**Background**

Switchboard builders need a four-pole draw-out air circuit breaker, with its cradle, to switch and protect the incoming supply of low-voltage boards. Their electricians must isolate, test and remove it without unbolting busbars. We make switchgear. Fitters assemble by hand at benches with one hoist, and new tooling must pay back within three years.

**Goals**

- Carry 3200 A continuously at 690 V, 50 Hz and 40 °C, to IEC 60947-2, with 12 kV impulse withstand.
- Break 80 kA at 415 V and 50 kA at 690 V; carry 65 kA for 1 s.
- Trip on overcurrent without a control supply.
- Open and close locally, or remotely from 24 V DC. Be ready to close again within 5 s of closing; without a supply, within 30 s by hand, with under 150 N.
- Have connected, test and disconnected positions, reached with under 120 N at the hand. Contacts must be open whenever it moves between them.
- Keep fingers off live contacts in test, when disconnected and with the breaker removed.
- Last 10,000 mechanical operations.

**Constraints**

- Volume: 3,000 a year. Factory cost: at most €3,000 a set.
- Bay: 620 mm wide, 490 mm high; 480 mm deep from busbar end to controls when connected.
- Mass with cradle: at most 130 kg.
- Busbars: poles 115 mm apart; connections centred 97 and 211 mm above the shelf, each with three M10 bolts in a row at 25 mm.
- Shelf: four M10 bolts, 440 × 175 mm apart, the rear pair 146 mm in front of the busbar bolts.
- The door's inner face is 400 mm in front of the busbar bolts. It must shut in all three positions; only the control face may pass through it.
- Arc gas must not leave toward the operator.

---

**What a short circuit does to a breaker on wheels**

The current goes in at one row, through the breaker and back out at the other. That loop tries to push the breaker out of its cradle. An 80 kA fault peaks at 176 kA. With about 0.65 µH/m for bars 114 mm apart, ½ × 0.65 µH/m × (176 kA)² gives 10 kN on the worst pole. Three phases together give 1.5 times that, or 7.5 kN a side if both sides share it evenly.

The thrust acts at mid-height, some 95 mm above where the cradle can hold the breaker, so it also tips it: 15 kN × 95 / 183 mm is about 4 kN at each rear corner. These loads size the cradle; the weight hardly matters.

**Where the mechanism goes**

The mechanism is 84 mm wide over its plates. Beside the poles it would make the set 640 mm wide, and the bay is 620. It therefore stands in front of the second pole, and the set is 556 mm wide. One 20 mm pole shaft in five bearings drives all four poles through insulating links.

The poles share two compression-moulded glass-polyester casings. Tongues 12 mm deep bridge the split, so an arc has no straight way between poles.

**Copper: section against mass**

The main bars are 80 × 20 mm: 3200 / 1600 = 2.0 A/mm². Doubling them would add about 20 kg (1.4 m of bar at 14.3 kg/m) and use up the whole mass allowance. The flexible braids have a higher current density, at 3200 / 925 = 3.5 A/mm².

Cost decides how the terminals are made. Turned and milled from 80 mm bar, each would start at 2.5 kg and lose about half. We forge them close to shape, which leaves little to machine off. One symmetrical shape serves both rows, so one die makes all 24,000 a year; four screws on a square let it turn through 90°.

**Contacts that open and contacts that unplug**

Each pole has ten copper fingers, each with its own spring of about 39 N closed. A single wide contact would touch at only a few points. A finger's tail is 28 mm long and its head 19 mm, so that fault current presses the tip on. The middle two fingers carry tungsten-copper and part last. The arc climbs the runners into 15 steel plates. Sixteen gaps at roughly 35 V make 560 V, about the peak phase voltage at 690 V. The gas leaves through a hood at the rear.

Behind, each blade enters a cluster of 20 fingers pressed on with 40 N each. Entry takes 160 × 40 N × tan(20° + 6°), about 3.1 kN.

**Racking 60 mm behind a shut door**

A screw pulling the breaker directly needs 30 turns and lets a body almost half a metre wide skew. We put an M16 × 2 screw in the base and let its nut swing a cross shaft, whose two arms move both sides together. The nut travels 31 mm for 60 mm of racking, in 15.5 turns. The screw sees about 6 kN and needs about 10 N m, or 80 N on a 125 mm crank.

The same shaft carries two claws of S355 plate. They rise in front of the breaker as it comes home and pass the 7.5 kN a side into ribs welded to the base. A 20 mm square strut holds the rear corners down: 4 kN × 54 mm / 1333 mm³ is 160 MPa.

A rod riding a notched bar turns the trip shaft once the breaker has moved about 3 mm from a position. Wedges on the breaker part two spring-closed shutter blades.

**Energy stored before the command**

A closing magnet can't store work done by hand, so a spring closes the poles. It goes from 325 to 920 N over 43 mm, which is 27 J. The poles take about 8 J, and a bought hydraulic damper rated at 20 J takes what friction leaves.

Twin cams charge the spring in one turn, with about 6 N m at worst. A 10 N m, 30 rpm gearmotor does that in 2 s. The handle moves three of 24 ratchet teeth a stroke, so eight strokes charge it, with about 30 N at 215 mm. A toggle anchored on a latched lever lets the breaker open even while it is closing.

Rollers, charging cams and latches are hardened for the operating life, and the cam rollers run on needle bearings. Current sensors with thin nickel-iron cores power the trip unit.

**Making it at 3,000 a year**

Cradle sheet and the larger levers are laser-cut, and folded where needed, which needs no dies. Parts used by the thousand, such as cluster fingers and splitters, are stamped. Ratchets, charging cams and most pawls are fine-blanked and hardened. Insulating shapes are moulded and their flat pieces cut from laminate. The gearmotor, freewheel, rolling bearings, damper, microswitches and braids are bought.

**Order of assembly**

1. Braze the tips and weld the braids before fingers and springs enter the moulded carriers.
2. Fit sensors, conductors and carriers in the rear casing; bolt on the front casing, the wheel hangers and the lock shoes, then add the arc chutes.
3. Mount the pole shaft. Build the mechanism with its spring caged by two pins, draw the pins and mount it.
4. Add handle, motor, releases, trip unit and cover.
5. Separately, build the cradle from base, sides, beam and terminal wall.
6. Hoist the breaker by its two eyes onto the pulled-out rails, roll it in, rack it and test.

**Check against the brief**

- **3200 A, 12 kV:** to be tested. The open contact gap is about 22 mm.
- **80, 50 and 65 kA:** to be tested. Finger blow-on, trip latch and claws rest on hand sums. A fault that peaks in an outer pole can load the nearer claw and stop about half as much again as an even share; the strut then reaches about 240 MPa, just over the 225 MPa at which S235 of that thickness yields. The strut is therefore made of S355, which yields at 345 MPa.
- **Trip without a supply:** to be tested. The actuator's pulse must stay between 0.3 and 1 A, as more current holds its plunger back. Losing the 24 V itself also opens the breaker, but only where the undervoltage release is fitted.
- **Local and remote control at 24 V:** provided; to be tested. The ready lever falls back by its weight, 17 N mm against an estimated 9 of drag, so its switch must be a light one.
- **Ready again:** 2 s by motor, from its rated speed, of the 5 s allowed, met. By hand without a supply, missed after a fault. Otherwise eight strokes at about 30 N, of the 150 N allowed, charge the spring, and 30 s leaves nearly 4 s for each; to be timed. Without 24 V an undervoltage release would hold the trip shaft turned and bar closing, so it is an option, and losing the 24 V doesn't open the standard breaker. But only its coil draws the trip actuator back after a fault, so it needs a reset by hand. That has to be worked out: the trip paddle rests 0.2 mm off the striker, so pushing the paddle back can leave the plunger short of its core, and the reset must put no drag on the trip shaft.
- **Racking force:** about 80 N, to be tested.
- **Contacts open between positions:** the rod should trip after about 3 mm, with the blades still on their flats; to be tested.
- **Finger safety:** disconnected or removed, the shutter laps its slots by 11 mm, met, though only springs hold it shut. In test the lap is only about 1 mm, so a probe test must confirm it; a blade standing 3 mm high would leave a 2 mm gap, too narrow for a finger. With the breaker out a hand could push the blades apart, so each has an 8 mm eye, and one padlock through both holds them shut. A 6 mm shackle tilts in the eyes and lets them part by nearly 3 mm, which leaves 8 mm of the lap.
- **10,000 operations:** to be tested.
- **Bay:** 556 × 439 × 429 mm over the buttons, within 620 × 490 × 480 mm, met.
- **Mass:** estimated at 110 kg, to be weighed.
- **Busbars and shelf:** met; the poles are 115 mm apart at 97 and 211 mm, with holes at 25 mm. The shelf's holes are 440 × 175 mm apart, the rear pair 110 + 36 = 146 mm in front of the busbar bolts.
- **Door:** not shown yet. Nominally 36 + 363 = 399 mm, which leaves only 1 mm to spare at the side plates, the disconnected breaker and the stowed crank. The tolerances of the welded cradle, racking drive and bolt holes can use that up; they must be added up before release, and these fronts set back if they exceed it. The board builder must hold the 400 mm.
- **Gas:** led out at the rear; to be tested.
- **Cost:** not costed. The sum against €3,000, and whether the moulds, dies and blanking tools pay back within three years, must be worked out before any tool is ordered. Forged common terminals and die-free sheet parts serve it.

The model below doesn't have the trip actuator's reset by hand. I'll hold it back until it does: without that, a board without 24 V can't be switched on again after a fault.

design.py (build123d, millimetres) builds the pieces and their assembly, and ends with product, the parts list, where each made piece names the folder of its shop programs. Its other words: bodies: what moves as one, the first standing still; joins: how the copies of a body hold; joints: a tree, each at 0 in the pose drawn; stops: copies that meet at the end of a range; loops: pins that close a linkage; couples: gears, screws, belts and cables; followers: pushed along until they touch; springs: their two ends; order: each copy with the way it comes from, and how far; show: about six seconds of the product at work; stands: false if it is held, hung or bolted down; mounted: what a wall, door or bench holds; along: threaded on before the wire is fixed; bends: pressed aside as the other moves; yearly: how many are made in a year; spec: the ratings, loads, sizes and flows of such a product; drives: what moves each axis; tools: tool points with their payload; harnesses: wires and cables with their ends, holds and runs, cut to length. Part 1 of 7:

FILE: design.py
"""Four-pole draw-out air circuit breaker, 3200 A, in its cradle: connected, open and charged.

x runs across the poles, y from the terminal wall toward the operator, z up; s is x from the middle of the mechanism.
A point in a sketch across x is (y, z), across y (x, z), across z (x, y); a box is the two limits of each in turn. Angles run from +y toward +z.
"""
from contextlib import contextmanager
from math import acos, asin, atan, atan2, copysign, cos, degrees, dist, radians, sin, tan

from build123d import *


def polar(centre, r, angle):
    return centre[0] + r * cos(radians(angle)), centre[1] + r * sin(radians(angle))


def bearing(start, end):
    return degrees(atan2(end[1] - start[1], end[0] - start[0]))


def swung(point, centre, angle):
    return polar(centre, dist(centre, point), bearing(centre, point) + angle)


def apex(a, from_a, b, from_b):
    """The point at these distances from a and b, on the left of the line from a to b."""
    span = dist(a, b)
    return polar(a, from_a, bearing(a, b) + degrees(acos((from_a ** 2 + span ** 2 - from_b ** 2) / (2 * from_a * span))))


def flank(a, ra, b, rb, along, r):
    """The centre of a circle r that touches the left side of a lever with round ends ra and rb, so far along it."""
    normal = bearing(a, b) + degrees(acos((ra - rb) / dist(a, b)))
    return polar(polar(a, ra + r, normal), along, normal - 90)


def pairs(x, *levels):
    return [(side * x, level) for level in levels for side in (-1, 1)]


def row(count, pitch, middle=0):
    return [middle + pitch * (k - (count - 1) / 2) for k in range(count)]


def about(centre, wide, high):
    return centre[0] - wide / 2, centre[0] + wide / 2, centre[1] - high / 2, centre[1] + high / 2


def inset(box, by):
    return box[0] + by, box[1] - by, box[2] + by, box[3] - by


# ---- Fits and standard sizes
PLAY, FREE, RUN, TIGHT, CLIP_PLAY = 0.2, 0.1, 0.04, 0.04, 0.05
DRAFT, DEEP_DRAFT = 0.6, 1  # on the mouldings and on the front cover
BLEND, THIN_BLEND = 1, 0.35  # in the corners of mouldings
FORGE_DRAFT, FORGE_STOCK, RIVET_RIM, BAR_STOCK, PIN_D = 3, 1.5, 1, 5, 10
CLEAR = {3: 3.4, 4: 4.5, 5: 5.5, 6: 6.6, 8: 9, 10: 10.5}  # ISO 273
PILOT = {2.9: 2.4, 4.2: 3.7, 6.3: 5.6}  # for tapping screws in plastics
STUD_COLLAR, STUD_HOLE = 0.8, {6: 8, 8: 10}  # the collar of an ISO 13918 stud, and the hole that clears it
E_CLIP = {5: (4, 9, 0.7), 6: (4, 9, 0.7), 8: (6, 12, 0.7), 10: (8, 16, 1), 12: (9, 18.5, 1.1)}  # DIN 6799 by shaft: groove, outside, thickness
CLIP_END = 2.6  # of a pin, beyond the face of its clip
CAP_HEAD, PAN_HEAD = {5: (8.5, 4), 6: (10, 5), 8: (13, 6)}, {2.9: (5.5, 2.4), 3: (5.6, 2.4), 4: (8, 3.1), 4.2: (8, 3.5), 6.3: (12, 5.2)}  # across, and key or height

# ---- Cradle
HALF_W, SIDE_T, HEIGHT, SHOULDER_Z, DEPTH = 278, 5, 439, 378, 363
INNER = HALF_W - SIDE_T
POLE_PITCH, LOWER_Z, UPPER_Z = 115, 97, 211
POLES, WALLS, MID_Z = row(4, POLE_PITCH), row(5, POLE_PITCH), (LOWER_Z + UPPER_Z) / 2
TERMINALS = [(x, z) for x in POLES for z in (LOWER_Z, UPPER_Z)]
MECH_X = POLES[1]
SLOPE_Z, SLOPE, EAR_R, WAIST, TOE = 336, 32, 32, (343, 170), (355, 60, 89)
SIDE_WINDOW = (90, 200, 304, 363)
SIDE_SLOTS = [(274, 284, 374, 397), (324, 334, 374, 397), (280, 317, 124, 142), (250, 268, 40, 108)]
OBLONG, OBLONG_L, OBLONG_W = (146, 123), 64, 24
SLANT, SLANT_L, SLANT_W, SLANT_ANGLE = (245, 248), 46, 42, 50
SIDE_HOLES = {12: [(282, 230)], 7: [(y, 167) for y in row(3, 25, 85)],
              8: [(353, z) for z in (248, 278, 308, 323, 338)] + [(338, z) for z in (248, 263, 293, 323)]}
BASE_T, BASE_REAR, BASE_FRONT, BASE_LIPS = 3, 10, 331, (20, 28, 34)  # lips at the rear, sides and front
BASE_STUDS, SHELF_HOLES, EARTH_STUD = [(y, 17) for y in (60, 150, 300)], pairs(220, 110, 285), (170, 305)
BEAM_REAR, BEAM_FRONT, BEAM_LOW, BEAM_T = 200, 278, 394, 2.5
BEAM_END_T, BEAM_STUDS = 4, [(222, 414), (256, 414)]
WALL_BAR_X, WALL_BAR_Y, WALL_SCREW_Z = 262, 22, (42, 138, 225, 312)
STRUT_Y, STRUT_Z, STRUT_W, CLEAT_T, CLEAT_H = 72, SIDE_WINDOW[2], 20, 12, 32
STRUT_X, CLEAT_Z = INNER - CLEAT_T / 2, STRUT_Z + STRUT_W
CLEAT_STUD = (STRUT_Y, CLEAT_Z + CLEAT_H - STRUT_W / 2)
GRIP_BAR_W, GRIP_BAR_END = 6, 163

# Terminal wall
POCKET_FLOOR, WALL_T, WALL_LOW, WALL_HALF = -2, 6, 13.5, 276.5
FRAME, FRAME_Y, FRAME_R, FRAME_RIM, FRAME_RIB, FRAME_RIB_Z = (-249, 249, 14, 314), -21, 10, 12, 8, 152
VENTS, VENT_W, VENT_Z = row(51, 10), 5, (342, 375)
WALL_INSIDE = [(WALL_T, WALL_LOW + PLAY), (WALL_T, SLOPE_Z - 5), (SLOPE + 8, SLOPE_Z + SLOPE - 3), (SLOPE + 8, SHOULDER_Z)]
BARRIER_T, BARRIER_H, BAY_VENTS, BAY_VENT_W = 6, 216, row(5, 18), 4  # the vents pass no test finger, IP2X

# Arc hood
HOOD_HALF, HOOD_Y, HOOD_T, CAP_R, EXHAUST_HALF, EXHAUST_Z = 228, (42, 190), 4, 10, 250, 390
HOOD_PLAN, CAP_PLAN = (-HOOD_HALF, HOOD_HALF, *HOOD_Y), (HOOD_HALF + FREE, HALF_W, *HOOD_Y)
HOOD_SCREW_X, CAP_SCREW_X, HOOD_SCREW_Y, HOOD_BOSS = 241, 263, (92, 170), (11, 16)
SILL_T, LEDGE_X, LEDGE_REAR, SILL_HALF, SEAL_GAP = 3, 232, 56, 226, 1  # the gap of the seals that keep the arc's gas from the front
SILL_Z = SHOULDER_Z - SILL_T

# Control terminals and their shield
PANEL_HALF, SHIELD_FRONT, SHIELD_LOW, SHIELD_CHAMFER, BLOCK_FRONT, BLOCK_Z = 154, 319, 411, 15, 330, (388, 392, 400)
WIRE_OUTLET = (280, 4)  # wide and deep
SHIELD_T, SHIELD_SCREWS, SHIELD_WELL, WIRE_INLET = 2.5, pairs(130, 418), 10, (230, 20)
BLOCK_SCREWS, BLOCK_LUG, BLOCK_WALL, BLOCK_REAR = pairs(140, 403), 14, 2.5, 264
WAY_PITCH, STRIP_W, STRIP_T, STRIP_R, STRIP_SCREW_Y, STRIP_COLLAR_D, STRIP_COLLAR_H = 20, 10, 1.5, 1.2, 305, 4.5, 1.3
WAYS = row(12, WAY_PITCH)

# Main terminals: the pads take M10 bolts
BAR_W, BAR_T, PAD_W, PAD_END, PAD_R, PAD_HOLE = 80, 20, 76, -48.5, 3, 11
PAD_HOLES = [(x, PAD_END + 12.5) for x in row(3, 25)]
DISC_D, DISC_FACE, ROOT_R, DISC_BORE, TERMINAL_SCREWS = 80, -11, 10, 14, pairs(20, -20, 20)
DISC_SEAT, DISC_HOLE, SPIGOT_D, CONICAL_T = -2.2, 8.5, 74, 0.8

# Disconnect clusters
BLOCK_T, BLOCK_H, TONGUE_END, GROOVE_Y, GROOVE_DEPTH, TAPPED_DEPTH = 17, 60, 45, 33, 2, 13
JAW_T, JAW_R, JAW_Y, JAW_NOSE, JAW_RAMP, JAW_BACK, JAWS = 8, 5, 63, 5.5, 20, 22, row(10, 8.2)
JAW_FLOAT = 0.8  # of a finger over the block's tongue; it lets the crest follow a blade 2 off centre
CLUSTER_HALF = JAWS[-1] + JAW_T / 2
EAR_Y, EAR_END, EAR_SCREW_X, EAR_SEAT_H = (19, 29), 54, 47.5, 13  # two ears screw each block, and with it the terminal, to the wall
COMB_T, COMB_TOOTH, COMB_SCREW_Y, COMB_SLOPE, COMB_KNEE = 1.5, 6.4, 12, 22, (GROOVE_Y + JAW_Y) / 2
COMB_SCREWS = [(x, COMB_SCREW_Y) for x in row(4, 21)]

# Shutter
MASK_Y, MASK_T, MASK_SLOT, SHUTTER_T, SHUTTER_LAP = 70, 3, BAR_T + 4, 3, 11  # shut, the lap keeps a hand 16 from the fingers
SHUTTER_STROKE, SHUTTER_BAND = MASK_SLOT + SHUTTER_LAP, MASK_SLOT + 2 * SHUTTER_LAP
SHUTTER_Y = MASK_Y + MASK_T + PLAY
SHUTTER_FLOAT = 1.5  # of a blade in its second slot, each way
SHUTTER_EYE_D, SHUTTER_EYE_Y, SHUTTER_EYE_ARM = 8, 9, (12, 17, 73)  # for a padlock; the arm ends short of the breaker's blades, casing and bolt heads
SHUTTER_GUIDES, SHUTTER_NECK, SHUTTER_BUSH_L, SHUTTER_PEG, SHUTTER_PEG_D, SHUTTER_HOOK = (54, 78), 8, 5, (244, 79), 4, 7
SHUTTER_GUIDE_X = WALLS[-1] + BARRIER_T / 2
MASK_SCREWS = pairs(SHUTTER_GUIDE_X, *[side * z for side in (-1, 1) for z in SHUTTER_GUIDES])
SHUTTER_SPRING_D, SHUTTER_WIRE = 7, 0.7
SHUTTER_SPRING_L = 2 * SHUTTER_PEG[1] + SHUTTER_PEG_D + SHUTTER_WIRE
SHOE, WEDGE_X, WEDGE_FOOT, WEDGE_SCREW = SHUTTER_STROKE + 3, (239, 235), 4, 16  # the wedges pass outside the clusters' bays

# Racking drive
RACK_TRAVEL, TEST_TRAVEL, ARM_R, ARM_X, ARM_T = 60, 50, 52, 267.3, 5
RACKED_FRONT = DEPTH - RACK_TRAVEL  # but for the escutcheon, all that is racked ends here, and so stays behind the switchboard's shut door
SLOT_LEAN = 40  # of the arms' slots: connected, the arms stand near dead centre against a short circuit's thrust
CROSS_SHAFT, CROSS_D, CROSS_FLATS, CROSS_BUSH_D, CROSS_PLAY = (220, 41), 18, 14, 22, 0.3  # play for a welded shaft in a weldment
RIB_T, RIB_TOP, OUTER_RIB_X, OUTER_RIB_Y, INNER_RIB_S, INNER_RIB_Y = 6, 53.5, 241, (165, 275), 40, (100, 320)
CLAW_X, CLAW_T, CLAW_HUB, CLAW_TIP, CLAW_PLAY, LOCK_SHOE_W, LOCK_SHOE_THREAD, FRONT_AXLE_D = 228, 8, 14, (252, 62.5), 0.4, 15, 19.5, 14
SCREW_D, SCREW_PITCH, SCREW_Z, RUNOUT_D = 16, 2, 19, 13
THRUST_D, THRUST_OD, THRUST_H, THRUST_BALL, THRUST_BALLS = 10, 24, 9, 4.762, 10  # thrust ball bearing 51100
SCREW_BEARING_Y, BEARING_W, BEARING_STUD, BEARING_EAR, THRUST_RIB_T, THRUST_RIB_H = 267, 18, 26, 6, 10, 30
HEXAGON, HEXAGON_Y, HEXAGON_L = 10, 296, 14
NUT_W, NUT_L, NUT_H, NUT_PIN_L = 28, 32, 28, 7
SWING = degrees(asin(RACK_TRAVEL / 2 / ARM_R))
ARM_PIN = polar(CROSS_SHAFT, ARM_R, 90 + SWING)
NUT_TRAVEL = 2 * (CROSS_SHAFT[1] - SCREW_Z) * tan(radians(SWING))
NUT_Y = CROSS_SHAFT[0] + NUT_TRAVEL / 2
RACKING_TURN = 360 * NUT_TRAVEL / SCREW_PITCH
THREAD_Y, COLLAR_Y = (NUT_Y - NUT_TRAVEL - NUT_L / 2, 247), SCREW_BEARING_Y - BEARING_W / 2 - FREE
THRUST_Y, COLLAR_T = THREAD_Y[0] - THRUST_H - BEARING_W / 2, COLLAR_Y - NUT_Y - NUT_L / 2  # the thrust bearing and the collar stop the nut
THRUST_RIBS = (THRUST_Y - (BEARING_W + THRUST_RIB_T) / 2, SCREW_BEARING_Y + (BEARING_W + THRUST_RIB_T) / 2 + PLAY)
INDICATOR, INDICATOR_THREAD = (MECH_X + 11, 26), 6
CRANK_X, CRANK_Y, CRANK_R, CRANK_L, CRANK_HOLE, CRANK_PILOT = -140, BASE_FRONT + 0.5, 125, 170, 17, (10, 18)  # on the hexagon, its arm turns 27 clear of the disconnected breaker
GRIP_TAIL, GRIP_BORE, GRIP_D, GRIP_L, GRIP_HEAD = 8, 10.2, 26, 26, (14, 3)

# Carriages, rails and wheels
SLIDE_T, PAD_T, CARRIAGE_X, RAIL_X, TRACK_Z, SLIDE_LOW = 6, 6, 260.8, 250.5, 104, 54
GUIDES, GUIDE_D, GUIDE_NECK, GUIDE_HEAD, GUIDE_FLATS, GUIDE_SPIGOT = [(106, 90), (288, 90)], 14, 6.4, 3.6, 17, 12
RAIL_PINS, RAIL_PIN_D, RAIL_HORN, RAIL_TRAVEL, WITHDRAW = [(260, 70), (290, 70)], 12, 18, 215, 238
RAIL_TAIL, FLANGE_PLAY, FLANGE_T, RAIL_PIN_GAP = 17, 0.7, 3, 1.2  # behind the slot; a wheel's flange off its rail; a draw pin off the lock shoe
WHEEL_D, AXLE_D, HANGER_X, HANGER_T, HANGER_Z = 28, 8, 239, 3, (66, 88, 132)  # a hanger's foot, the lower edge of its leg, and its top
WHEELS = [(y, TRACK_Z + WHEEL_D / 2) for y in (112, 255)]
WHEEL_X = (RAIL_X - FLANGE_PLAY - FLANGE_T, CARRIAGE_X + SLIDE_T - 0.4)
CATCH_PIVOT, CATCH_T, CATCH_PIN_D, CATCH_LIFT = (282, 70), 5, 8, 30
CATCH_TAIL, CATCH_STOP_D = CATCH_PIVOT[1] + 8, 4
CATCH_STOP = swung((CATCH_PIVOT[0] + 15, CATCH_TAIL - CATCH_STOP_D / 2), CATCH_PIVOT, -CATCH_LIFT)
LOCK_SHOE_X, LOCK_SHOE_FACE = row(2, LOCK_SHOE_W, WALLS[-1])
CATCH_X, CATCH_GRIP = LOCK_SHOE_FACE + FREE, LOCK_SHOE_W + CATCH_T + PLAY
LOCK_S, LOCK_T, LOCK_LIFT, LOCK_FOOT, LOCK_FOOT_R, LOCK_W, LOCK_Y = 45, 4, 3.5, (258, 40), 2, 14, 338
LOCK_PINS, LOCK_HORN_Y, LOCK_HORN_R, LOCK_BAR_T, LOCK_FLANK = [(LOCK_FOOT[0], 78), (LOCK_Y, 265)], 344, 3, 8, 35
EARTH_X, EARTH_W, EARTH_T, EARTH_FEET, EARTH_TOUCH, EARTH_BOLT, EARTH_TAB = -118.5, 25, 3, (58, 78), (172, 57), (238, 89), 24

# ---- Breaker: casings
CASE_REAR, SPLIT, CASE_FRONT, CASE_HALF, CASE_LOW, CASE_TOP, CASE_T, CASE_FLOOR = 94, 150, 225, 237, 60, 364, 8, 6
CASE = (-CASE_HALF, CASE_HALF, CASE_LOW, CASE_TOP)
CHAMBER, RECESS_Y, RECESS_Z, RECESS_T, SCREW_DEPTH = 50.5, 183, 114, 5, 18
HANGER_BOLTS, SHOE_LEDGE = pairs(WALLS[-1], 77, 115), (14, 10, 6)  # the ledge: wide, high and deep
TILT_PLAY, TILT_TIP, TILT_LEAD, TILT_RAMP = 1.5, 64, 8, 20
TILT_STOP = (206, 220, STRUT_Z - 24, STRUT_Z - TILT_PLAY)
JOINT_DEPTH, JOINT_W, JOINT_SLEEVE = 12, 3.6, 10.2  # a tongue along each wall and a sleeve round each bolt bridge the split
LIFT_X, LIFT_EYE, LIFT_EYE_D, LIFT_EAR_R, LIFT_FOOT = 255, (185, 269), 18, 16, 66  # the eyes stand over the breaker's centre of gravity
LIFT_BOLTS = pairs(WALLS[-1], *row(2, 48, LIFT_EYE[1]))
PLAIN_BOLTS = [(x, z) for x in WALLS[1:4] for z in (72, LIFT_BOLTS[-1][1])]
CASE_BOLTS = HANGER_BOLTS + LIFT_BOLTS + PLAIN_BOLTS
LINK_SLOT, BLADE_SLOTS = (-12.5, 12.5, 176, 234), [about(at, BAR_W + 1, BAR_T + 0.8) for at in TERMINALS]
SHROUD_T, SHROUD_END = 3, CASE_REAR - 14  # round the blades: 14 of air and 16 of creepage to earth

# Main contacts, drawn closed
BLADE_TIP, BLADE_TAPER, LUG_EDGE, LUG_SCREW_X, TIP_Y, TIP_T = 48, 7, 8, 25, 122, 3
UPPER_CONDUCTOR = (UPPER_Z, TIP_Y, CASE_REAR + CASE_T, 117, 191)  # level, end, seat and face of the lug, level of the screws
LOWER_CONDUCTOR = (LOWER_Z, 139, 122, 137, 130)
CARRIER_PIVOT, FINGER_PIVOT, CARRIER_PIN = (SPLIT, 132), (141, 192), (181, 200)  # a finger's tail is longer than its head, so a fault current presses its tip on
CARRIER_HALF, CARRIER_WALL, CARRIER_RIM, CARRIER_LUG, TRUNNION_D, TRUNNION_END = 49, 8, 6, 12, 14, 55.5
CARRIER_BACK, CARRIER_FACE, CARRIER_TOP, SKIRT_R = 169, 173, 232, 56
FINGER_COUNT, FINGER_PITCH, FIN_T, FIN_H = 10, 8.2, 2.2, 16  # a finger has 0.34 of play between the fins at its back
FINGERS, FINS = row(FINGER_COUNT, FINGER_PITCH), row(FINGER_COUNT + 1, FINGER_PITCH)
FINGER_T, FINGER_HOLE, FINGER_PIN_D, FINGER_PIN_L, CARRIER_PIN_D = 6, 8.1, 8, 99, 8  # the chamber's walls keep the fingers' pin in
CARRIER_GRIP = 2 * CARRIER_LUG + PLAY
FINGER_TAIL, BRAID_T, BRAID_W, BRAIDS, WIPE = (139, 164), 22, 15.5, row(5, 16), 2.5  # 185 mm2 of copper fill 54% of a braid
ARCING, TIP_H, TOE_Z, TOE_GAP = FINGERS[4:6], 12, (228, 236), 0.5  # the middle fingers' toes make first and break last
FINGER_BACK = FINGER_TAIL[0] + BRAID_T / 2
ROCK = degrees(atan(WIPE / (UPPER_Z - FINGER_PIVOT[1])))
HEEL = swung((FINGER_BACK, 167.3), FINGER_PIVOT, ROCK)
CONTACT_SPRING_D, CONTACT_WIRE, CONTACT_SPRING_L = 7, 1, 25

# Arc chutes
SPLITTER_T, SPLITTER_PITCH, SPLITTER_HALF, SPLITTER_Z, SPLITTER_TABS, TAB_W = 2.5, 5, 46, (252, 332), (272, 312), 8
REAR_RUNNER_Y, *SPLITTERS, FRONT_RUNNER_Y = row(17, SPLITTER_PITCH, 148)
RUNNER_SCREWS, RUNNER_HALF = pairs(31, 109), 24
CHUTE_Y, CHUTE_Z, CHEEK_T, BAFFLE_T, LID_T = (106, 194), (248, 345), 2, 3, 4
LID_SCREWS = [(x, y) for x in (-40, 40) for y in (CHUTE_Y[0] - 6, CHUTE_Y[1] + 6)]

# Current sensors
SENSOR_Y, SENSOR_HALF, SENSOR_T, SENSOR_LEAD = (CASE_REAR + CASE_T, LOWER_CONDUCTOR[2] - FREE), 49.5, 1.2, (42, 73)
SENSOR, SENSOR_EYE = (-SENSOR_HALF, SENSOR_HALF, 67, 123), about((0, LOWER_Z), BAR_W + 1, BAR_T + 1)
SENSOR_FLOOR = SENSOR_Y[0] + SENSOR_T
TOROID_TOP, TOROID_W, TOROID_BUILD, TOROID_EYE = SENSOR_FLOOR + 5.6, 5.6, 0.8, inset(SENSOR_EYE, -1.6)
CORE_SEAT, CORE_SHEET, CORE_SHEETS = 113, 0.35, 3  # 80% nickel: the thin core saturates early, and passes little more than the trip unit needs
CORE_Y, CORE_LEG, SUPPLY_HALF, SUPPLY_BUILD, CORE_POST_D = (CORE_SEAT, CORE_SEAT + CORE_SHEETS * CORE_SHEET), (74, 79), 35, 3.5, 3

# Pole shaft and opening springs
POLE_SHAFT, POLE_SHAFT_D, POLE_SHAFT_END, POLE_TURN, LOBE_R, LOBE_HUB, POLE_LINK = (246, 226), 20, 210, 45, 32, 14.5, 39
LEVER_T, LINK_T, EYE_R, LINK_PLAY = 8, 4, 9, 0.25
INNER_S = LEVER_T / 2 + LINK_PLAY
OUTER_S = INNER_S + LINK_T + LINK_PLAY
OUTER_CLIP = OUTER_S + LINK_T + LINK_PLAY
LINK_PIN = swung(apex(POLE_SHAFT, LOBE_R, CARRIER_PIN, POLE_LINK), POLE_SHAFT, POLE_TURN)
CARRIER_PIN_OPEN = apex(CARRIER_PIVOT, dist(CARRIER_PIVOT, CARRIER_PIN), LINK_PIN, POLE_LINK)
OPENING = bearing(CARRIER_PIVOT, CARRIER_PIN) - bearing(CARRIER_PIVOT, CARRIER_PIN_OPEN)
ROOF_T, ROOF_R, ROOF_CORES, ROOF_CORE_Y = 4, dist(CARRIER_PIVOT, (CARRIER_FACE, CARRIER_TOP)) + SEAL_GAP, [(15, 23), (36, CHAMBER)], 197
ROOF_Z = (polar(CARRIER_PIVOT, ROOF_R, bearing(CARRIER_PIVOT, (CARRIER_FACE, CARRIER_TOP)) - OPENING)[1], CARRIER_TOP + ROOF_T)
CRANK_PIN = polar(POLE_SHAFT, LOBE_R, 10)
POLE_BEARINGS, POLE_BEARING_T, POLE_BEARING_W, POLE_BEARING_SCREW, POLE_PLAY = [-202, *WALLS[1:4], 202], 12, 14, 23, 0.3  # play for a welded shaft on a moulding
POLE_BEARING_SCREWS = [(x, POLE_SHAFT[1] + side * POLE_BEARING_SCREW) for x in POLE_BEARINGS for side in (-1, 1)]
FLAG_T, FLAG_W, FLAG_H, CONTACT_FLAG_X, CONTACT_FLAG_R = 1.5, 18, 13, -150, 122
OPENING_S, OPENING_D, OPENING_WIRE, HOOK_SEAT, HOOK_GROOVE, OPENING_HANGER = 19, 16, 2, 8, 2.6, (CRANK_PIN[0], 335)
OPENING_L = dist(OPENING_HANGER, CRANK_PIN) + HOOK_SEAT + OPENING_WIRE
CLEVIS_T, CLEVIS_HALF, CLEVIS_SCREWS = 3, 39, pairs(OPENING_S, OPENING_HANGER[1])
CLEVIS_GRIP = 2 * CLEVIS_HALF + PLAY

# ---- Stored-energy mechanism: frame
PLATE_S, PLATE_T, PLATE_FRONT, PLATE_Z, PLATE_SCREW_Z, PLATE_TAB = 38, 4, 368, (68, 351, 356), (155, 314), 24
POST_D, HUB_D, BUSH_D, POST_CLIP = 12, 18, 22, PLATE_S + PLATE_T + FREE
PEG_D, PEG_TAIL, PEG_L, STOP_D, STOP_COLLAR = 6, 5, 16.5, 8, 14
PAWL_T, PAWL_S, PAWL_PIN_D, NECKED_PIN_D, QUENCH_R = 5, 32, 8, 4, 0.5

# Cam shaft and its drives
CAM_SHAFT, CAM_SHAFT_D, JOURNAL_D, HANDLE_EYE, FLATS_ANGLE = (286, 128.5), 20, 16, 12, 125
FREEWHEEL_S, FREEWHEEL_D, FREEWHEEL_L = 48, 22, 16  # roller clutch HF1616
FREEWHEEL_SEAT = (FREEWHEEL_D - TIGHT / 2, FREEWHEEL_L + 0.5)  # N7, as its drawn cup needs
CAM_S, CAM_T, CAM_SEAT, RATCHET_S, RATCHET_SEAT, LIMIT_CAM_S, LIMIT_SEAT = 23, 6, 17, 47, 13, -112, 9
CAM_SHOULDER, RATCHET_END = PLATE_S - PLAY, RATCHET_S + PAWL_T + 0.3
CAM_SHAFT_LANDS = [(HANDLE_EYE - RUN, -RATCHET_END), (JOURNAL_D - RUN, -CAM_SHOULDER), (CAM_SHAFT_D + TIGHT, CAM_SHOULDER), (JOURNAL_D - RUN, FREEWHEEL_S), (JOURNAL_D, FREEWHEEL_S + FREEWHEEL_L)]
STOP_PIN, STOP_PIN_D = polar(CAM_SHAFT, 29, 84), 8
SPACER_D, SPACER_BORE, SPACER_T = 25, 20.5, PAWL_S - CAM_S - CAM_T - FREE
TEETH, RATCHET_R, RATCHET_ROOT, HOLDING_AT, DRIVING_AT = 24, 31, 28, -17, 6
DRIVING_PIVOT = polar(CAM_SHAFT, 48, 58)
HANDLE_S, HANDLE_T, HANDLE_HUB, HANDLE_R, HANDLE_STROKE = -55, 5, 14, 8, 50
HANDLE_ELBOW, HANDLE_TOP, HANDLE_TAIL, GRIP_WALL, GRIP_H = (361, 190), (361, 330), polar(CAM_SHAFT, 44, -90), 2.5, 75
HANDLE_CLIP_S, PAWL_GRIP = HANDLE_T / 2 - HANDLE_S + PLAY, HANDLE_T / 2 - HANDLE_S - RATCHET_S + PLAY
COUPLING_D, COUPLING_L, SET_SCREW_D, SET_SCREW_AT = 30, 40, 6, 30
MOTOR_X, GEARBOX_D, GEARBOX_L, MOTOR_D, MOTOR_L, MOTOR_PILOT, GEARMOTOR_SHAFT, MOTOR_THREAD = 39.5, 56, 61.5, 52, 92, 32, 12, 10
MOTOR_END, MOTOR_TABS = GEARBOX_L + MOTOR_L, row(2, 0.66 * MOTOR_D)
MOTOR_SCREWS = [polar((0, 0), 22, 45 + 90 * k) for k in range(4)]
MOTOR_FLOAT, MOTOR_WASHER_T = 0.8, 1  # the motor centres itself on the cam shaft before its screws are tightened

# Drive lever, closing spring and toggle
DRIVE_PIVOT, DRIVE_TURN, DRIVE_HUB, NOSE_R = (332, 178), 27, 16, 8
CAM_ROLLER, ROLLER_D, ROLLER_S, ROLLER_W, AXLE_SEAT = polar(DRIVE_PIVOT, 55, 180), 20, 19, 10, 14
NEEDLE_BEARING_OD, NEEDLE_CUP_T, NEEDLE_D, NEEDLES = 14, 0.5, 1.5, 18  # HK1010
CAM_RISE = [(150, 14.4), (200, 20), (250, 25.5), (300, 30.3), (350, 34.5), (400, 38.2), (445, 40.7),  # angle, radius; it falls past its crest, so the spring drives it onto the pawl
            (360 + bearing(CAM_SHAFT, CAM_ROLLER), dist(CAM_SHAFT, CAM_ROLLER) - ROLLER_D / 2 - RUN / 2), (465, 40)]
SPRING_NOSE, SPRING_Z, SEAT_T, SEAT_D, GUIDE_H = (298.5, 92), 89, 4, 44, 24
CLOSING_SPRING_D, CLOSING_WIRE, CLOSING_CHARGED = 42, 5, 72
SEAT_Y = SPRING_NOSE[0] - NOSE_R - SEAT_T
ABUTMENT_Y = SEAT_Y - CLOSING_CHARGED - SEAT_T
GUIDE_POSTS = [(ABUTMENT_Y - 10, SPRING_Z), (358, SPRING_Z)]
CAGE_D = 6  # a pin from each side, through plate and guide, holds the spring charged while the mechanism is built or opened
CAGE_HOLE = (SEAT_Y + SEAT_T + CAGE_D / 2 + PLAY, SPRING_Z)
LATCHED = 0.01  # the trip lever's turn as it takes load on its roller
TRIP_PIVOT, TRIP_TURN, TRIP_RIM, TOGGLE_LINK, PAST_CENTRE, KNEE_D = (243, 284), 36, 61, 42, 5, 20
ANCHOR = polar(TRIP_PIVOT, 40, 10)
KNEE = apex(ANCHOR, TOGGLE_LINK, CRANK_PIN, TOGGLE_LINK)
CRANK_PIN_SHUT = apex(ANCHOR, 2 * TOGGLE_LINK * cos(radians(PAST_CENTRE / 2)), POLE_SHAFT, LOBE_R)
KNEE_SHUT = apex(CRANK_PIN_SHUT, TOGGLE_LINK, ANCHOR, TOGGLE_LINK)
TOGGLE_TURN = bearing(ANCHOR, KNEE) - bearing(KNEE, CRANK_PIN) + PAST_CENTRE
NOSE_SHUT = polar(KNEE_SHUT, KNEE_D / 2 + NOSE_R + PLAY, -5)
KNEE_NOSE = swung(NOSE_SHUT, DRIVE_PIVOT, -DRIVE_TURN)
OPEN_STOP = polar(LINK_PIN, EYE_R + POST_D / 2, -20)
DRIVE_STOP = flank(DRIVE_PIVOT, DRIVE_HUB, NOSE_SHUT, NOSE_R, 42, POST_D / 2)
KICKER = (262.5, 266)  # throws the tripped knee forward, so that the toggle folds and the latch resets

# A hydraulic damper takes what the closing spring has to spare, and its face stops the knee past centre
DAMPER, DAMPER_D, DAMPER_PITCH, DAMPER_L, DAMPER_ROD, DAMPER_STROKE = (KNEE_SHUT[0] - KNEE_D / 2, 250.5), 14, 1.5, 69, 4.8, 12.5
DAMPER_THREAD, DAMPER_NUT, DAMPER_WELL, DAMPER_FLOOR = (-3, -63.4), (17, 5), DAMPER_D + 2.5, DAMPER[0] - DAMPER_L - 1
DAMPER_BLOCK, DAMPER_TENON = (240, 255, 241.2, 266), (246, 260)

# Latches
PAWL_PIVOT, LATCH_ROLLER, LATCH_ROLLER_D, LATCH_PIN_D, LATCH_FACE, STOP_FACE = (311, 309.5), (280.5, 330), 14, 6, 136, 45
TRIP_SHAFT, CLOSE_SHAFT, MOON_D, MOON_LAP, MOON_HOOK_S = (355, 300), (355, 236), 10, 18, 24
CLOSING_PAWL_TURN, TRIP_PAWL_TURN = 12, 16
TRIP_BEARING_D, TRIP_BEARING_W, TRIP_RINGS = 19, 5, (12.9, 13.4)  # 6800; on balls, the trip shaft turns with 17 N at the releases under an 80 kA fault
TRIP_BEARING_SEAT = TRIP_BEARING_D - TIGHT / 4  # a light press, which leaves the thin ring its play
MOON_NOTCHES = {TRIP_SHAFT: (-9, 9, round(bearing(TRIP_SHAFT, PAWL_PIVOT)) + MOON_LAP),  # from, to, and the way its floor faces
                CLOSE_SHAFT: (-37.5, -31.5, round(bearing(CLOSE_SHAFT, DRIVE_PIVOT)) + MOON_LAP)}
PADDLE_Y, PADDLE_T, PADDLE_TAB, ROD_ARM, BUTTON_ARM, BUTTON_S = 2, 2, 8, 19, 29.5, 57
POSTS = [OPEN_STOP, DRIVE_STOP, KICKER, (318, 346), *GUIDE_POSTS, DRIVE_PIVOT, TRIP_PIVOT, PAWL_PIVOT]

# Ready-to-close interlock
READY_PIVOT, READY_TAIL, READY_EYE, READY_PIN_D, READY_R = (283, 268), (277.3, 245), (321, 290), 6, 5
READY_HUB, READY_EYE_R, READY_TURN, READY_GRIP, TAB_END = 8, 7, 12, LOCK_T + PADDLE_T + 2 * PLAY, 329
READY_CAM, READY_CAM_R = polar(POLE_SHAFT, 12, 72), 22.7
READY_STOP = flank(READY_PIVOT, READY_HUB, swung(READY_EYE, READY_PIVOT, READY_TURN), READY_EYE_R, 27, READY_PIN_D / 2)
BUTTON_KEY = (3, 6.2)  # wide, and high over the stem's axis
FLAP_S, FLAP_H, FLAP_LAP = LOCK_S + LOCK_T + PLAY, 4.5, 3  # the flap laps the close button's key by so much
BUTTON_TIP, FLAP_DROP, FLAP_PLAY = CLOSE_SHAFT[0] + PADDLE_Y + PADDLE_T, 0.4, 0.8  # the flap falls so far behind the key, with that play before the paddle's blade
FLAP_RIB_Y, FLAP_RIB_T, FLAP_RIB_Z = BUTTON_TIP - FLAP_DROP, 1.8, (213, 223)
FLAP_REST, BLADE_JOGGLE = FLAP_RIB_Y - PADDLE_T - FLAP_PLAY, (6, 14)
FLAP_Z, FLAP_OVERRUN = CLOSE_SHAFT[1] - BUTTON_ARM + BUTTON_KEY[1] - FLAP_LAP, 8  # the rising flap turns the close shaft so much further before it slips off

# Return springs: s, the pin that is pulled, its neck, and the way to the peg
RETURN_D, RETURN_WIRE, LATCH_WIRE, RETURN_L, RETURN_S = 8, 0.8, 0.7, 53, 30
PIN_NECK, NECK_END, ANCHOR_NECK, ANCHOR_NECK_W, LATCH_NECK, HOOK_NECK_W, NECKED_PIN_L = 2.4, 2.1, 5.5, RETURN_D + 1, 3.5, 1.5, 12
SCREW_EYE_WIRE, SCREW_EYE_R, SCREW_EYE_AT = 3.5, 4.75, 7.5
HOOK_AT, MOON_HOOK = NECKED_PIN_L - NECK_END, MOON_D / 2 + SCREW_EYE_AT + SCREW_EYE_R
RETURNS = {"closing pawl": (HOOK_AT - PAWL_S - PAWL_T, polar(DRIVE_PIVOT, 33, 80), PIN_NECK, 150),
           "trip lever": (RETURN_S, ANCHOR, ANCHOR_NECK, -75),
           "trip pawl": (RETURN_S, LATCH_ROLLER, LATCH_NECK, 213),
           "holding pawl": (PAWL_S + PAWL_T - HOOK_AT, polar(DRIVE_PIVOT, 19, 168), PIN_NECK, 90),
           "trip shaft": (MOON_HOOK_S, polar(TRIP_SHAFT, MOON_HOOK, 90), SCREW_EYE_WIRE, 168),
           "close shaft": (MOON_HOOK_S, polar(CLOSE_SHAFT, MOON_HOOK, 90), SCREW_EYE_WIRE, 176),
           "driving pawl": (-RATCHET_S - HOOK_AT, polar(DRIVING_PIVOT, 20, 183), PIN_NECK, 105),
           "handle": (HANDLE_S - HANDLE_T / 2 + HOOK_AT, HANDLE_TAIL, PIN_NECK, -10)}
RETURN_WIRES = {body: LATCH_WIRE if body.endswith("shaft") else RETURN_WIRE for body in RETURNS}
PEGS = {body: polar(pin, RETURN_L - RETURN_WIRES[body] - (neck + PEG_D) / 2, angle) for body, (_, pin, neck, angle) in RETURNS.items()}
PAWL_HEEL, PAWL_HEEL_R, PAWL_OVERTRAVEL = polar(DRIVE_PIVOT, 50, 82), 7, 1.5  # at rest, the closing pawl's tail stands 1.6 clear, so that its half-moon turns back
PAWL_REST = polar(swung(PAWL_HEEL, DRIVE_PIVOT, PAWL_OVERTRAVEL), PAWL_HEEL_R + PEG_D / 2, 172)
HANDLE_STOPS = [(HANDLE_TOP[0] - HANDLE_R - STOP_D / 2, 212), flank(swung(HANDLE_ELBOW, CAM_SHAFT, -HANDLE_STROKE), HANDLE_R, CAM_SHAFT, HANDLE_HUB, 36, STOP_D / 2)]

# ---- Releases, drawn along z from the front of their cases
RELEASE_PLATE, RELEASE_PLATE_Y, BRACKET_T, BRACKET_FOOT_X, BRACKET_TOP_X = (-4, 90, 86, 334), 325, 3, 22, 62
MOTOR_BRACKET, RELEASE_BRACKET = ((96, 182), (105, 172), (115, 172)), ((279, 301), (290,), (290,))  # levels of its edges, of the screws in its foot and in its top
RELEASE_PLATE_T, WIRE_WINDOW = 4, (38, 82, 206, 226)
RELEASE_FACE = RELEASE_PLATE_Y + RELEASE_PLATE_T
RELEASES = {"shunt release": (10, TRIP_SHAFT[1] + ROD_ARM), "trip actuator": (70, TRIP_SHAFT[1] + ROD_ARM), "closing release": (10, CLOSE_SHAFT[1] + ROD_ARM)}
UNDERVOLTAGE_AT = (40, TRIP_SHAFT[1] + ROD_ARM)  # the place of an undervoltage release, which is an option
RELEASE_D, RELEASE_BORE, RELEASE_L, RELEASE_END, NOSE_L, RELEASE_STROKE = 25, 22, 48, 4, 10, 5.5
PLUNGER_D, BOBBIN_D, BOBBIN_FLANGE, ROD_D, SPRING_BORE, POLE_FLOOR, SPRING_ROOM = 12, 14.4, 1, 5, 7.5, -6, 15.5
COIL_REAR, PLUNGER_FACE = RELEASE_END - RELEASE_L, POLE_FLOOR - SPRING_ROOM
ROD_SEAT, ROD_TIP = 5, TRIP_SHAFT[0] + PADDLE_Y - PLAY - RELEASE_PLATE_Y
POLE_FACE, ROD_FOOT = PLUNGER_FACE + RELEASE_STROKE, PLUNGER_FACE - ROD_SEAT
HELD, HEAD_L, HEAD_FLOOR, HELD_FRONT, CORE_FLOOR, CORE_FACE = ("trip actuator",), 8, 6, -2, COIL_REAR + 2, COIL_REAR + 10
BUFFER_SEAT, BUFFER_CORD, BUFFER_FACE = 4, 1.5, HEAD_FLOOR - RELEASE_STROKE  # O-ring 4 x 1.5
RELEASE_Y = {body: RELEASE_PLATE_Y - HEAD_L * (body in HELD) for body in RELEASES}
RELEASE_SPRING_D, RELEASE_WIRE, ACTUATOR_WIRE, MAGNET_D, MAGNET_T = 7, 0.5, 0.9, 12, 2
LEAD_HOLE, LEAD_SLEEVE, LEAD_NOTCH, LEAD_HOLES = 1.8, 3.6, 4, [(0, -9), (0, 9)]

# Switches, size V3, by the tips of their plungers; of light force, or a plunger's drag would hold the ready lever up
SWITCH_L, SWITCH_H, SWITCH_W, SWITCH_PLUNGER, SWITCH_TRAVEL, TAB_L = 27.8, 15.9, 10.3, (6.3, 10.75), 1.7, 8
SWITCH_FIXING, SWITCH_TABS = [(-11.1, 5.15), (11.1, -5.15)], {"COM": (-9, -SWITCH_H / 2), "NC": (SWITCH_L / 2, 4.5), "NO": (SWITCH_L / 2, -1.5)}
SWITCH_X, SWITCH_WEB_T, SWITCH_SCREWS, LIMIT_R = -162.2, 2, [(-177.5, 150), (-177.5, 285)], 14
AUXILIARY_AT, LIMIT_AT = polar(CRANK_PIN, EYE_R, 90), polar(CAM_SHAFT, LIMIT_R, 90)
SWITCH_SETTING, LIMIT_LAG = 1, 5  # each switch is set in its slots; the motor runs until the cams are over their crest
SWITCHES = {"first auxiliary switch": (SWITCH_X - SWITCH_W / 2, *AUXILIARY_AT), "second auxiliary switch": (SWITCH_X - 1.5 * SWITCH_W, *AUXILIARY_AT),
            "limit switch": (SWITCH_X - SWITCH_W / 2, *LIMIT_AT)}
READY_SWITCH_X = MECH_X + PLATE_S + PLATE_T + SWITCH_W / 2
READY_AT, READY_RISE, READY_DWELL = (280, 320), 5, 15  # the ready lever's lobe presses its switch in within the first angle, and holds it so

# Spring flag: its cam lifts it only once the charging cams are over their crest and run onto the latch
SPRING_FLAG_X, FLAG_PIVOT, FLAG_PIN_D, FLAG_NOSE_R, FLAG_DROP = -144, (266, 168), 6, 1.5, 8
FLAG_CAM_S, FLAG_CAM_SEAT, FLAG_CAM_R, FLAG_LIFT, FLAG_RAMP, FLAG_DWELL = -88, 10, 26, 2.6, 13, 2

# Control plug
PLUG_TOP, PLUG_T, PLUG_HALF, PLUG_FRONT, PLUG_SCREW_Z = 376, 3, 122, 270, 356
PLUG_LUG, PLUG_LUG_LOW, PLUG_GUSSET = 15, 344, 246
LEAF_T, LEAF_W, LEAF_TAIL, LEAF_SCREW_Y, LEAF_TOUCH = 0.5, 7, (234, 361), 241, BLOCK_FRONT - TEST_TRAVEL - 1
LEAF_ROOT, LEAF_RISE = 246.5, 3.6

# Front cover and buttons
COVER_T, COVER_R, COVER_MAIN, COVER_FACE, COVER_CHAMFER, COVER_SCREWS = 3, 8, RACKED_FRONT, 374, 22, pairs(WALLS[-1], 155, 340)
COVER_HALF, COVER_Z, COVER_WING_Z = 219, (CASE_LOW + 1, PLUG_TOP - PLUG_T - 0.5), (168, 327)  # at its rim
ESCUTCHEON, GRIP_RECESS, FLAG_WINDOW = (-195, 184, CASE_LOW + 1.5, 366), (-142, MECH_X + HANDLE_S + 4, 252), (12, 10)
MOTOR_BAY = (210, 90, 170)  # the escutcheon's edge, and its levels, round the motor's end
HANDLE_SLOTS = [(4, 100, HANDLE_TOP[1]), (6.5, HANDLE_TOP[1] - GRIP_H + 6, HANDLE_TOP[1] + 13)]  # half the width, from and to
BUTTONS = [(MECH_X + BUTTON_S, shaft[1] - BUTTON_ARM) for shaft in (TRIP_SHAFT, CLOSE_SHAFT)]
BUTTON_FLOOR, BUTTON_D, BUTTON_T, BUTTON_STEM, BUTTON_CORE, BUTTON_STROKE = 362, 18, 3, 8, 4.2, 7
BUTTON_COLLAR, BUTTON_GUARD, BUTTON_SPRING_D, BUTTON_WIRE = 5, 5, 15, 0.6  # the collar stops the stroke
BUTTON_SPRING_L = BUTTON_STROKE + BUTTON_COLLAR

# Trip unit
BOARD_CENTRE, BOARD_SIZE, BOARD_T, BOARD_Y = (57, 185), (54, 162), 1.6, 360.4
TRIP_UNIT, TRIP_UNIT_R, TRIP_UNIT_T, TRIP_UNIT_FACE, TRIP_UNIT_WELL = about(BOARD_CENTRE, 60, 194), 4, 2, 2.5, 10
TRIP_UNIT_SEAT, TRIP_UNIT_SCREWS = RELEASE_FACE + TRIP_UNIT_FACE, [(BOARD_CENTRE[0], z) for z in row(2, 182, BOARD_CENTRE[1])]
BOARD_SCREWS = [(x, z) for x in row(2, 44, BOARD_CENTRE[0]) for z in row(3, 75, BOARD_CENTRE[1])]
KEYS = [(x, 198) for x in row(3, -14, BOARD_CENTRE[0])] + [(BOARD_CENTRE[0], 184)]
DISPLAY, WINDOW_T, SENSOR_HEADER, COIL_HEADER = (36, 78, 232, 253), 0.5, (49, 215), (72, 215)

# Wiring
BRACKET_BOND, RING_T, FLANGE_NUT_H = (263, 290), 0.8, 6
TIE_MOUNTS = {"left mount": (WALLS[1], 113, "+z"), "middle mount": (WALLS[2], 113, "+z"), "lower mount": (WALLS[3], 112, "-x"),  # the screw, and the way to the bridge
              "upper mount": (WALLS[3], 170, "-x"), "top mount": (WALLS[3], 266, "+z"), "motor mount": (WALLS[3], 185, "+x")}
BRIDGE, BRIDGE_Y, TIE_SLOT, TIE_SPAN = 9, CASE_FRONT + 8, (4, 2), 9
SENSOR_WAY = (BRIDGE_Y, TIE_MOUNTS["left mount"][1] + BRIDGE)
TIE_HOLE, SENSOR_TIE, COIL_TIE = 4.5, (76, 194), (COIL_HEADER[0], 250)
PLUG_TIES, PLUG_TIE_Y, BRACKET_TIE, SWITCH_TIE_Y, SWITCH_TIE_Z = row(3, 80, MECH_X), 257, (245, 290), 306, (285, 205)


def on_switch(tip, point):
    """A point of a switch's body, where its plunger points down and is pressed in."""
    return tip[0] + point[0] - SWITCH_PLUNGER[0], tip[1] - point[1] + SWITCH_PLUNGER[1] - SWITCH_TRAVEL


def on_ready_switch(point):
    """The same of the ready switch, whose tabs point to the rear and whose plunger is free."""
    return READY_AT[0] - point[0] + SWITCH_PLUNGER[0], READY_AT[1] - point[1] + SWITCH_PLUNGER[1]


def on_board(x, z):
    return BOARD_CENTRE[0] - x, z - BOARD_CENTRE[1]


# ---- Sketch and feature helpers
ADD, CUT, KEEP = Mode.ADD, Mode.SUBTRACT, Mode.INTERSECT
PLANES = {"x": Plane.YZ, "y": Plane.XZ, "z": Plane.XY}


def outline(*corners, mode=ADD):
    """A polygon; a corner with a third number is rounded to that radius."""
    face = Face(Wire.make_polygon([corner[:2] for corner in corners]))
    for u, v, *radius in corners:
        if radius:
            face = face.fillet_2d(radius[0], [face.vertices().sort_by_distance((u, v, 0))[0]])
    add(face if face.normal_at().Z > 0 else -face, mode=mode)


def panel(*boxes, r=0, mode=ADD):
    for u0, u1, v0, v1 in boxes:
        with Locations(((u0 + u1) / 2, (v0 + v1) / 2)):
            if r:
                RectangleRounded(abs(u1 - u0), abs(v1 - v0), r, mode=mode)
            else:
                Rectangle(abs(u1 - u0), abs(v1 - v0), mode=mode)


def discs(d, *centres, mode=ADD):
    with Locations(*centres):
        Circle(d / 2, mode=mode)


def holes(d, *centres):
    discs(d, *centres, mode=CUT)


def lever(a, ra, b, rb, mode=ADD):
    """Two round ends and the tangents between them."""
    way, spread = bearing(a, b), degrees(acos((ra - rb) / dist(a, b)))
    tail, nose = [polar(a, ra, way + turn) for turn in (spread, 180, -spread)], [polar(b, rb, way + turn) for turn in (-spread, 0, spread)]
    rim = [Edge.make_three_point_arc(*tail), Edge.make_line(tail[2], nose[0]), Edge.make_three_point_arc(*nose), Edge.make_line(nose[2], tail[0])]
    add(Face(Wire(rim)), mode=mode)


def slot(a, b, wide):
    lever(a, wide / 2, b, wide / 2, mode=CUT)


def flatted_hole(centre, d, flats, angle):
    """A hole with two flats, which face that way."""
    half = degrees(acos(flats / d))
    arcs = [[polar(centre, d / 2, angle + side + turn) for turn in (half, 90, 180 - half)] for side in (0, 180)]
    add(Face(Wire([edge for k in (0, 1) for edge in (Edge.make_three_point_arc(*arcs[k]), Edge.make_line(arcs[k][2], arcs[1 - k][0]))])), mode=CUT)


def folded(t, *path, r=None):
    """The section of a bent sheet, which lies on the left of the path; r is the inner radius."""
    r, ways = r or t, [bearing(a, b) for a, b in zip(path, path[1:])]
    near, far = [path[0]], [polar(path[0], t, ways[0] + 90)]
    for corner, before, after in zip(path[1:], ways, ways[1:]):
        turn = (after - before + 180) % 360 - 180
        near.append((*corner, r + t * (turn > 0)))
        far.append((*polar(corner, t / cos(radians(turn / 2)), before + turn / 2 + 90), r + t * (turn < 0)))
    outline(*near, path[-1], polar(path[-1], t, ways[-1] + 90), *far[::-1])


def knee_path(level, touch, slope, r, tail):
    """Three corners of a leaf that leaves a level at that slope, touches a point with a knee of radius r, and turns back."""
    way = copysign(1, touch[1] - level)
    crest = (touch[0], touch[1] + way * r * (1 / cos(radians(slope)) - 1))
    return (crest[0] - abs(crest[1] - level) / tan(radians(slope)), level), crest, polar(crest, tail, -way * slope)


@contextmanager
def extruded(axis, start, end, draft=0, mode=ADD, nose=0):
    """Extrudes the sketch drawn inside it along an axis; with draft it narrows toward the end, whose edges the nose radius rounds."""
    with BuildSketch() as profile:
        yield
    normal = -1 if axis == "y" else 1
    solids = extrude(profile.sketch, abs(end - start), dir=(0, 0, 1), taper=draft, mode=Mode.PRIVATE).solids()
    if nose:
        solids = [solid.fillet(nose, solid.edges().group_by(Axis.Z)[-1]) for solid in solids]
    form = Compound(solids)
    add(PLANES[axis].offset(normal * start) * (form if normal * (end - start) > 0 else form.mirror(Plane.XY)), mode=mode)


def pad(axis, start, end, *boxes, r=0, draft=0, mode=ADD, nose=0):
    with extruded(axis, start, end, draft, mode, nose):
        panel(*boxes, r=r)


def pocket(axis, start, end, *boxes, r=0, draft=0, nose=0):
    pad(axis, start, end, *boxes, r=r, draft=draft, mode=CUT, nose=nose)

def bosses(axis, start, end, d, *centres, draft=0, mode=ADD):
    with extruded(axis, start, end, draft, mode):
        discs(d, *centres or [(0, 0)])


def bores(axis, start, end, d, *centres, draft=0):
    bosses(axis, start, end, d, *centres, draft=draft, mode=CUT)


def countersinks(axis, face, inward, d, *centres):
    """Room for the spread tails of pins of that size."""
    bores(axis, face, face + inward * RIVET_RIM, d + 2 * RIVET_RIM, *centres, draft=45)


def revolved(*corners, axis="z"):
    """A solid through corners (diameter, place along the axis); one with a third number is rounded."""
    with BuildSketch(Plane.XZ) as profile:
        outline((0, corners[0][1]), *[(d / 2, *rest) for d, *rest in corners], (0, corners[-1][1]))
    add(PLANES[axis] * revolve(profile.sketch, Axis.Z, mode=Mode.PRIVATE))


def steps(start, *lands, chamfer=0.4):
    """The corners of lands (diameter, to), with both ends chamfered."""
    ends = [start] + [to for _, to in lands]
    (first, _), *middle, (last, end) = [(d, at) for (d, to), begin in zip(lands, ends) for at in (begin, to)]
    return [(first - 2 * chamfer, start), (first, start + chamfer), *middle, (last, end - chamfer), (last - 2 * chamfer, end)]


def turned(start, *lands, chamfer=0.4, axis="z"):
    revolved(*steps(start, *lands, chamfer=chamfer), axis=axis)


def riveted(blank, start, *lands):
    """A pin whose first land is spread into a countersink; the blank has that metal as length."""
    d = lands[0][0]
    if blank:
        turned(start - 2 * RIVET_RIM ** 2 / d, *lands)
    else:
        revolved((d + 2 * RIVET_RIM, start), (d, start + RIVET_RIM), *steps(start, *lands)[2:])


def blend(part, r, *points):
    """Rounds the edges nearest to these points."""
    fillet([part.edges().sort_by_distance(point)[0] for point in points], r)


def groove(d, start, end, axis="z"):
    with extruded(axis, start, end, mode=CUT):
        Circle(d + 5)
        Circle(d / 2, mode=CUT)


def clip_grooves(shaft, *places, axis="z"):
    """DIN 6799 grooves, each outward of its place."""
    d, _, t = E_CLIP[shaft]
    for at in places:
        groove(d, at, at + copysign(t + CLIP_PLAY, at), axis)


def flats(wide, start, end):
    """Two flats on a shaft along x, facing y."""
    pocket("x", start, end, *[(side * wide / 2, side * wide * 2, -wide * 2, wide * 2) for side in (-1, 1)])


def hexagon(across, start, end, mode=ADD):
    with extruded("z", start, end, mode=mode):
        RegularPolygon(across / 2, 6, major_radius=False)


# ---- Cradle: frame
def make_side_plate():
    toe_y, toe_low, toe_top = TOE
    with BuildPart() as plate:
        with extruded("x", 0, SIDE_T):
            outline((BASE_REAR, 0), (BASE_FRONT, 0), (BASE_FRONT, toe_low), (toe_y + 12, toe_low, 11), (WAIST[0], toe_top), WAIST, (DEPTH, WAIST[1]), (DEPTH, HEIGHT, EAR_R),
                    (BEAM_REAR, HEIGHT), (BEAM_REAR, SHOULDER_Z), (SLOPE, SHOULDER_Z), (SLOPE, SLOPE_Z + SLOPE), (0, SLOPE_Z), (0, WALL_LOW), (BASE_REAR, WALL_LOW))
            panel(SIDE_WINDOW, *SIDE_SLOTS, mode=CUT)
            with Locations(OBLONG):
                SlotOverall(OBLONG_L, OBLONG_W, mode=CUT)
            with Locations(polar(SLANT, SLANT_L / 2, SLANT_ANGLE)):
                Rectangle(SLANT_L, SLANT_W, rotation=SLANT_ANGLE, mode=CUT)
            holes(SLANT_W, SLANT)
            for d, centres in SIDE_HOLES.items():
                holes(d, *centres)
    return plate.part


def make_base():
    (rear, side, front), corner = BASE_LIPS, 3 * BASE_T
    with BuildPart() as base:
        with extruded("y", BASE_REAR + corner, BASE_FRONT - corner):
            folded(BASE_T, (-INNER, side), (-INNER, 0), (INNER, 0), (INNER, side))
        with extruded("x", corner - INNER, INNER - corner):
            folded(BASE_T, (BASE_REAR, rear), (BASE_REAR, 0), (BASE_FRONT, 0), (BASE_FRONT, front))
        bores("x", -INNER, INNER, STUD_HOLE[6], *BASE_STUDS)
        pocket("x", -INNER, INNER, about(CROSS_SHAFT, 50, 38), r=3)  # clears the racking arms
        bores("z", 0, BASE_T, 11, *SHELF_HOLES)  # M10 into the cubicle's shelf
        bores("z", 0, BASE_T, 8, EARTH_STUD)  # a flush clinch stud, for an M8 lug
        bores("y", BASE_FRONT - BASE_T, BASE_FRONT, CRANK_HOLE, (MECH_X, SCREW_Z), (CRANK_X, SCREW_Z))
        bores("y", BASE_FRONT - BASE_T, BASE_FRONT, CLEAR[3], INDICATOR)
    return base.part


def make_beam():
    with BuildPart() as beam:
        with extruded("x", -INNER, INNER):
            folded(BEAM_T, (BEAM_FRONT, BEAM_LOW), (BEAM_FRONT, HEIGHT), (BEAM_REAR, HEIGHT), (BEAM_REAR, BEAM_LOW))
        bores("y", BEAM_FRONT - BEAM_T, BEAM_FRONT, CLEAR[4], *[(MECH_X + s, z) for s, z in SHIELD_SCREWS + BLOCK_SCREWS])
    return beam.part


def make_beam_end():
    with BuildPart() as end:
        with extruded("x", 0, BEAM_END_T):
            panel(inset((BEAM_REAR, BEAM_FRONT, BEAM_LOW, HEIGHT), BEAM_T), r=3)
            holes(STUD_HOLE[6], *BEAM_STUDS)
    return end.part
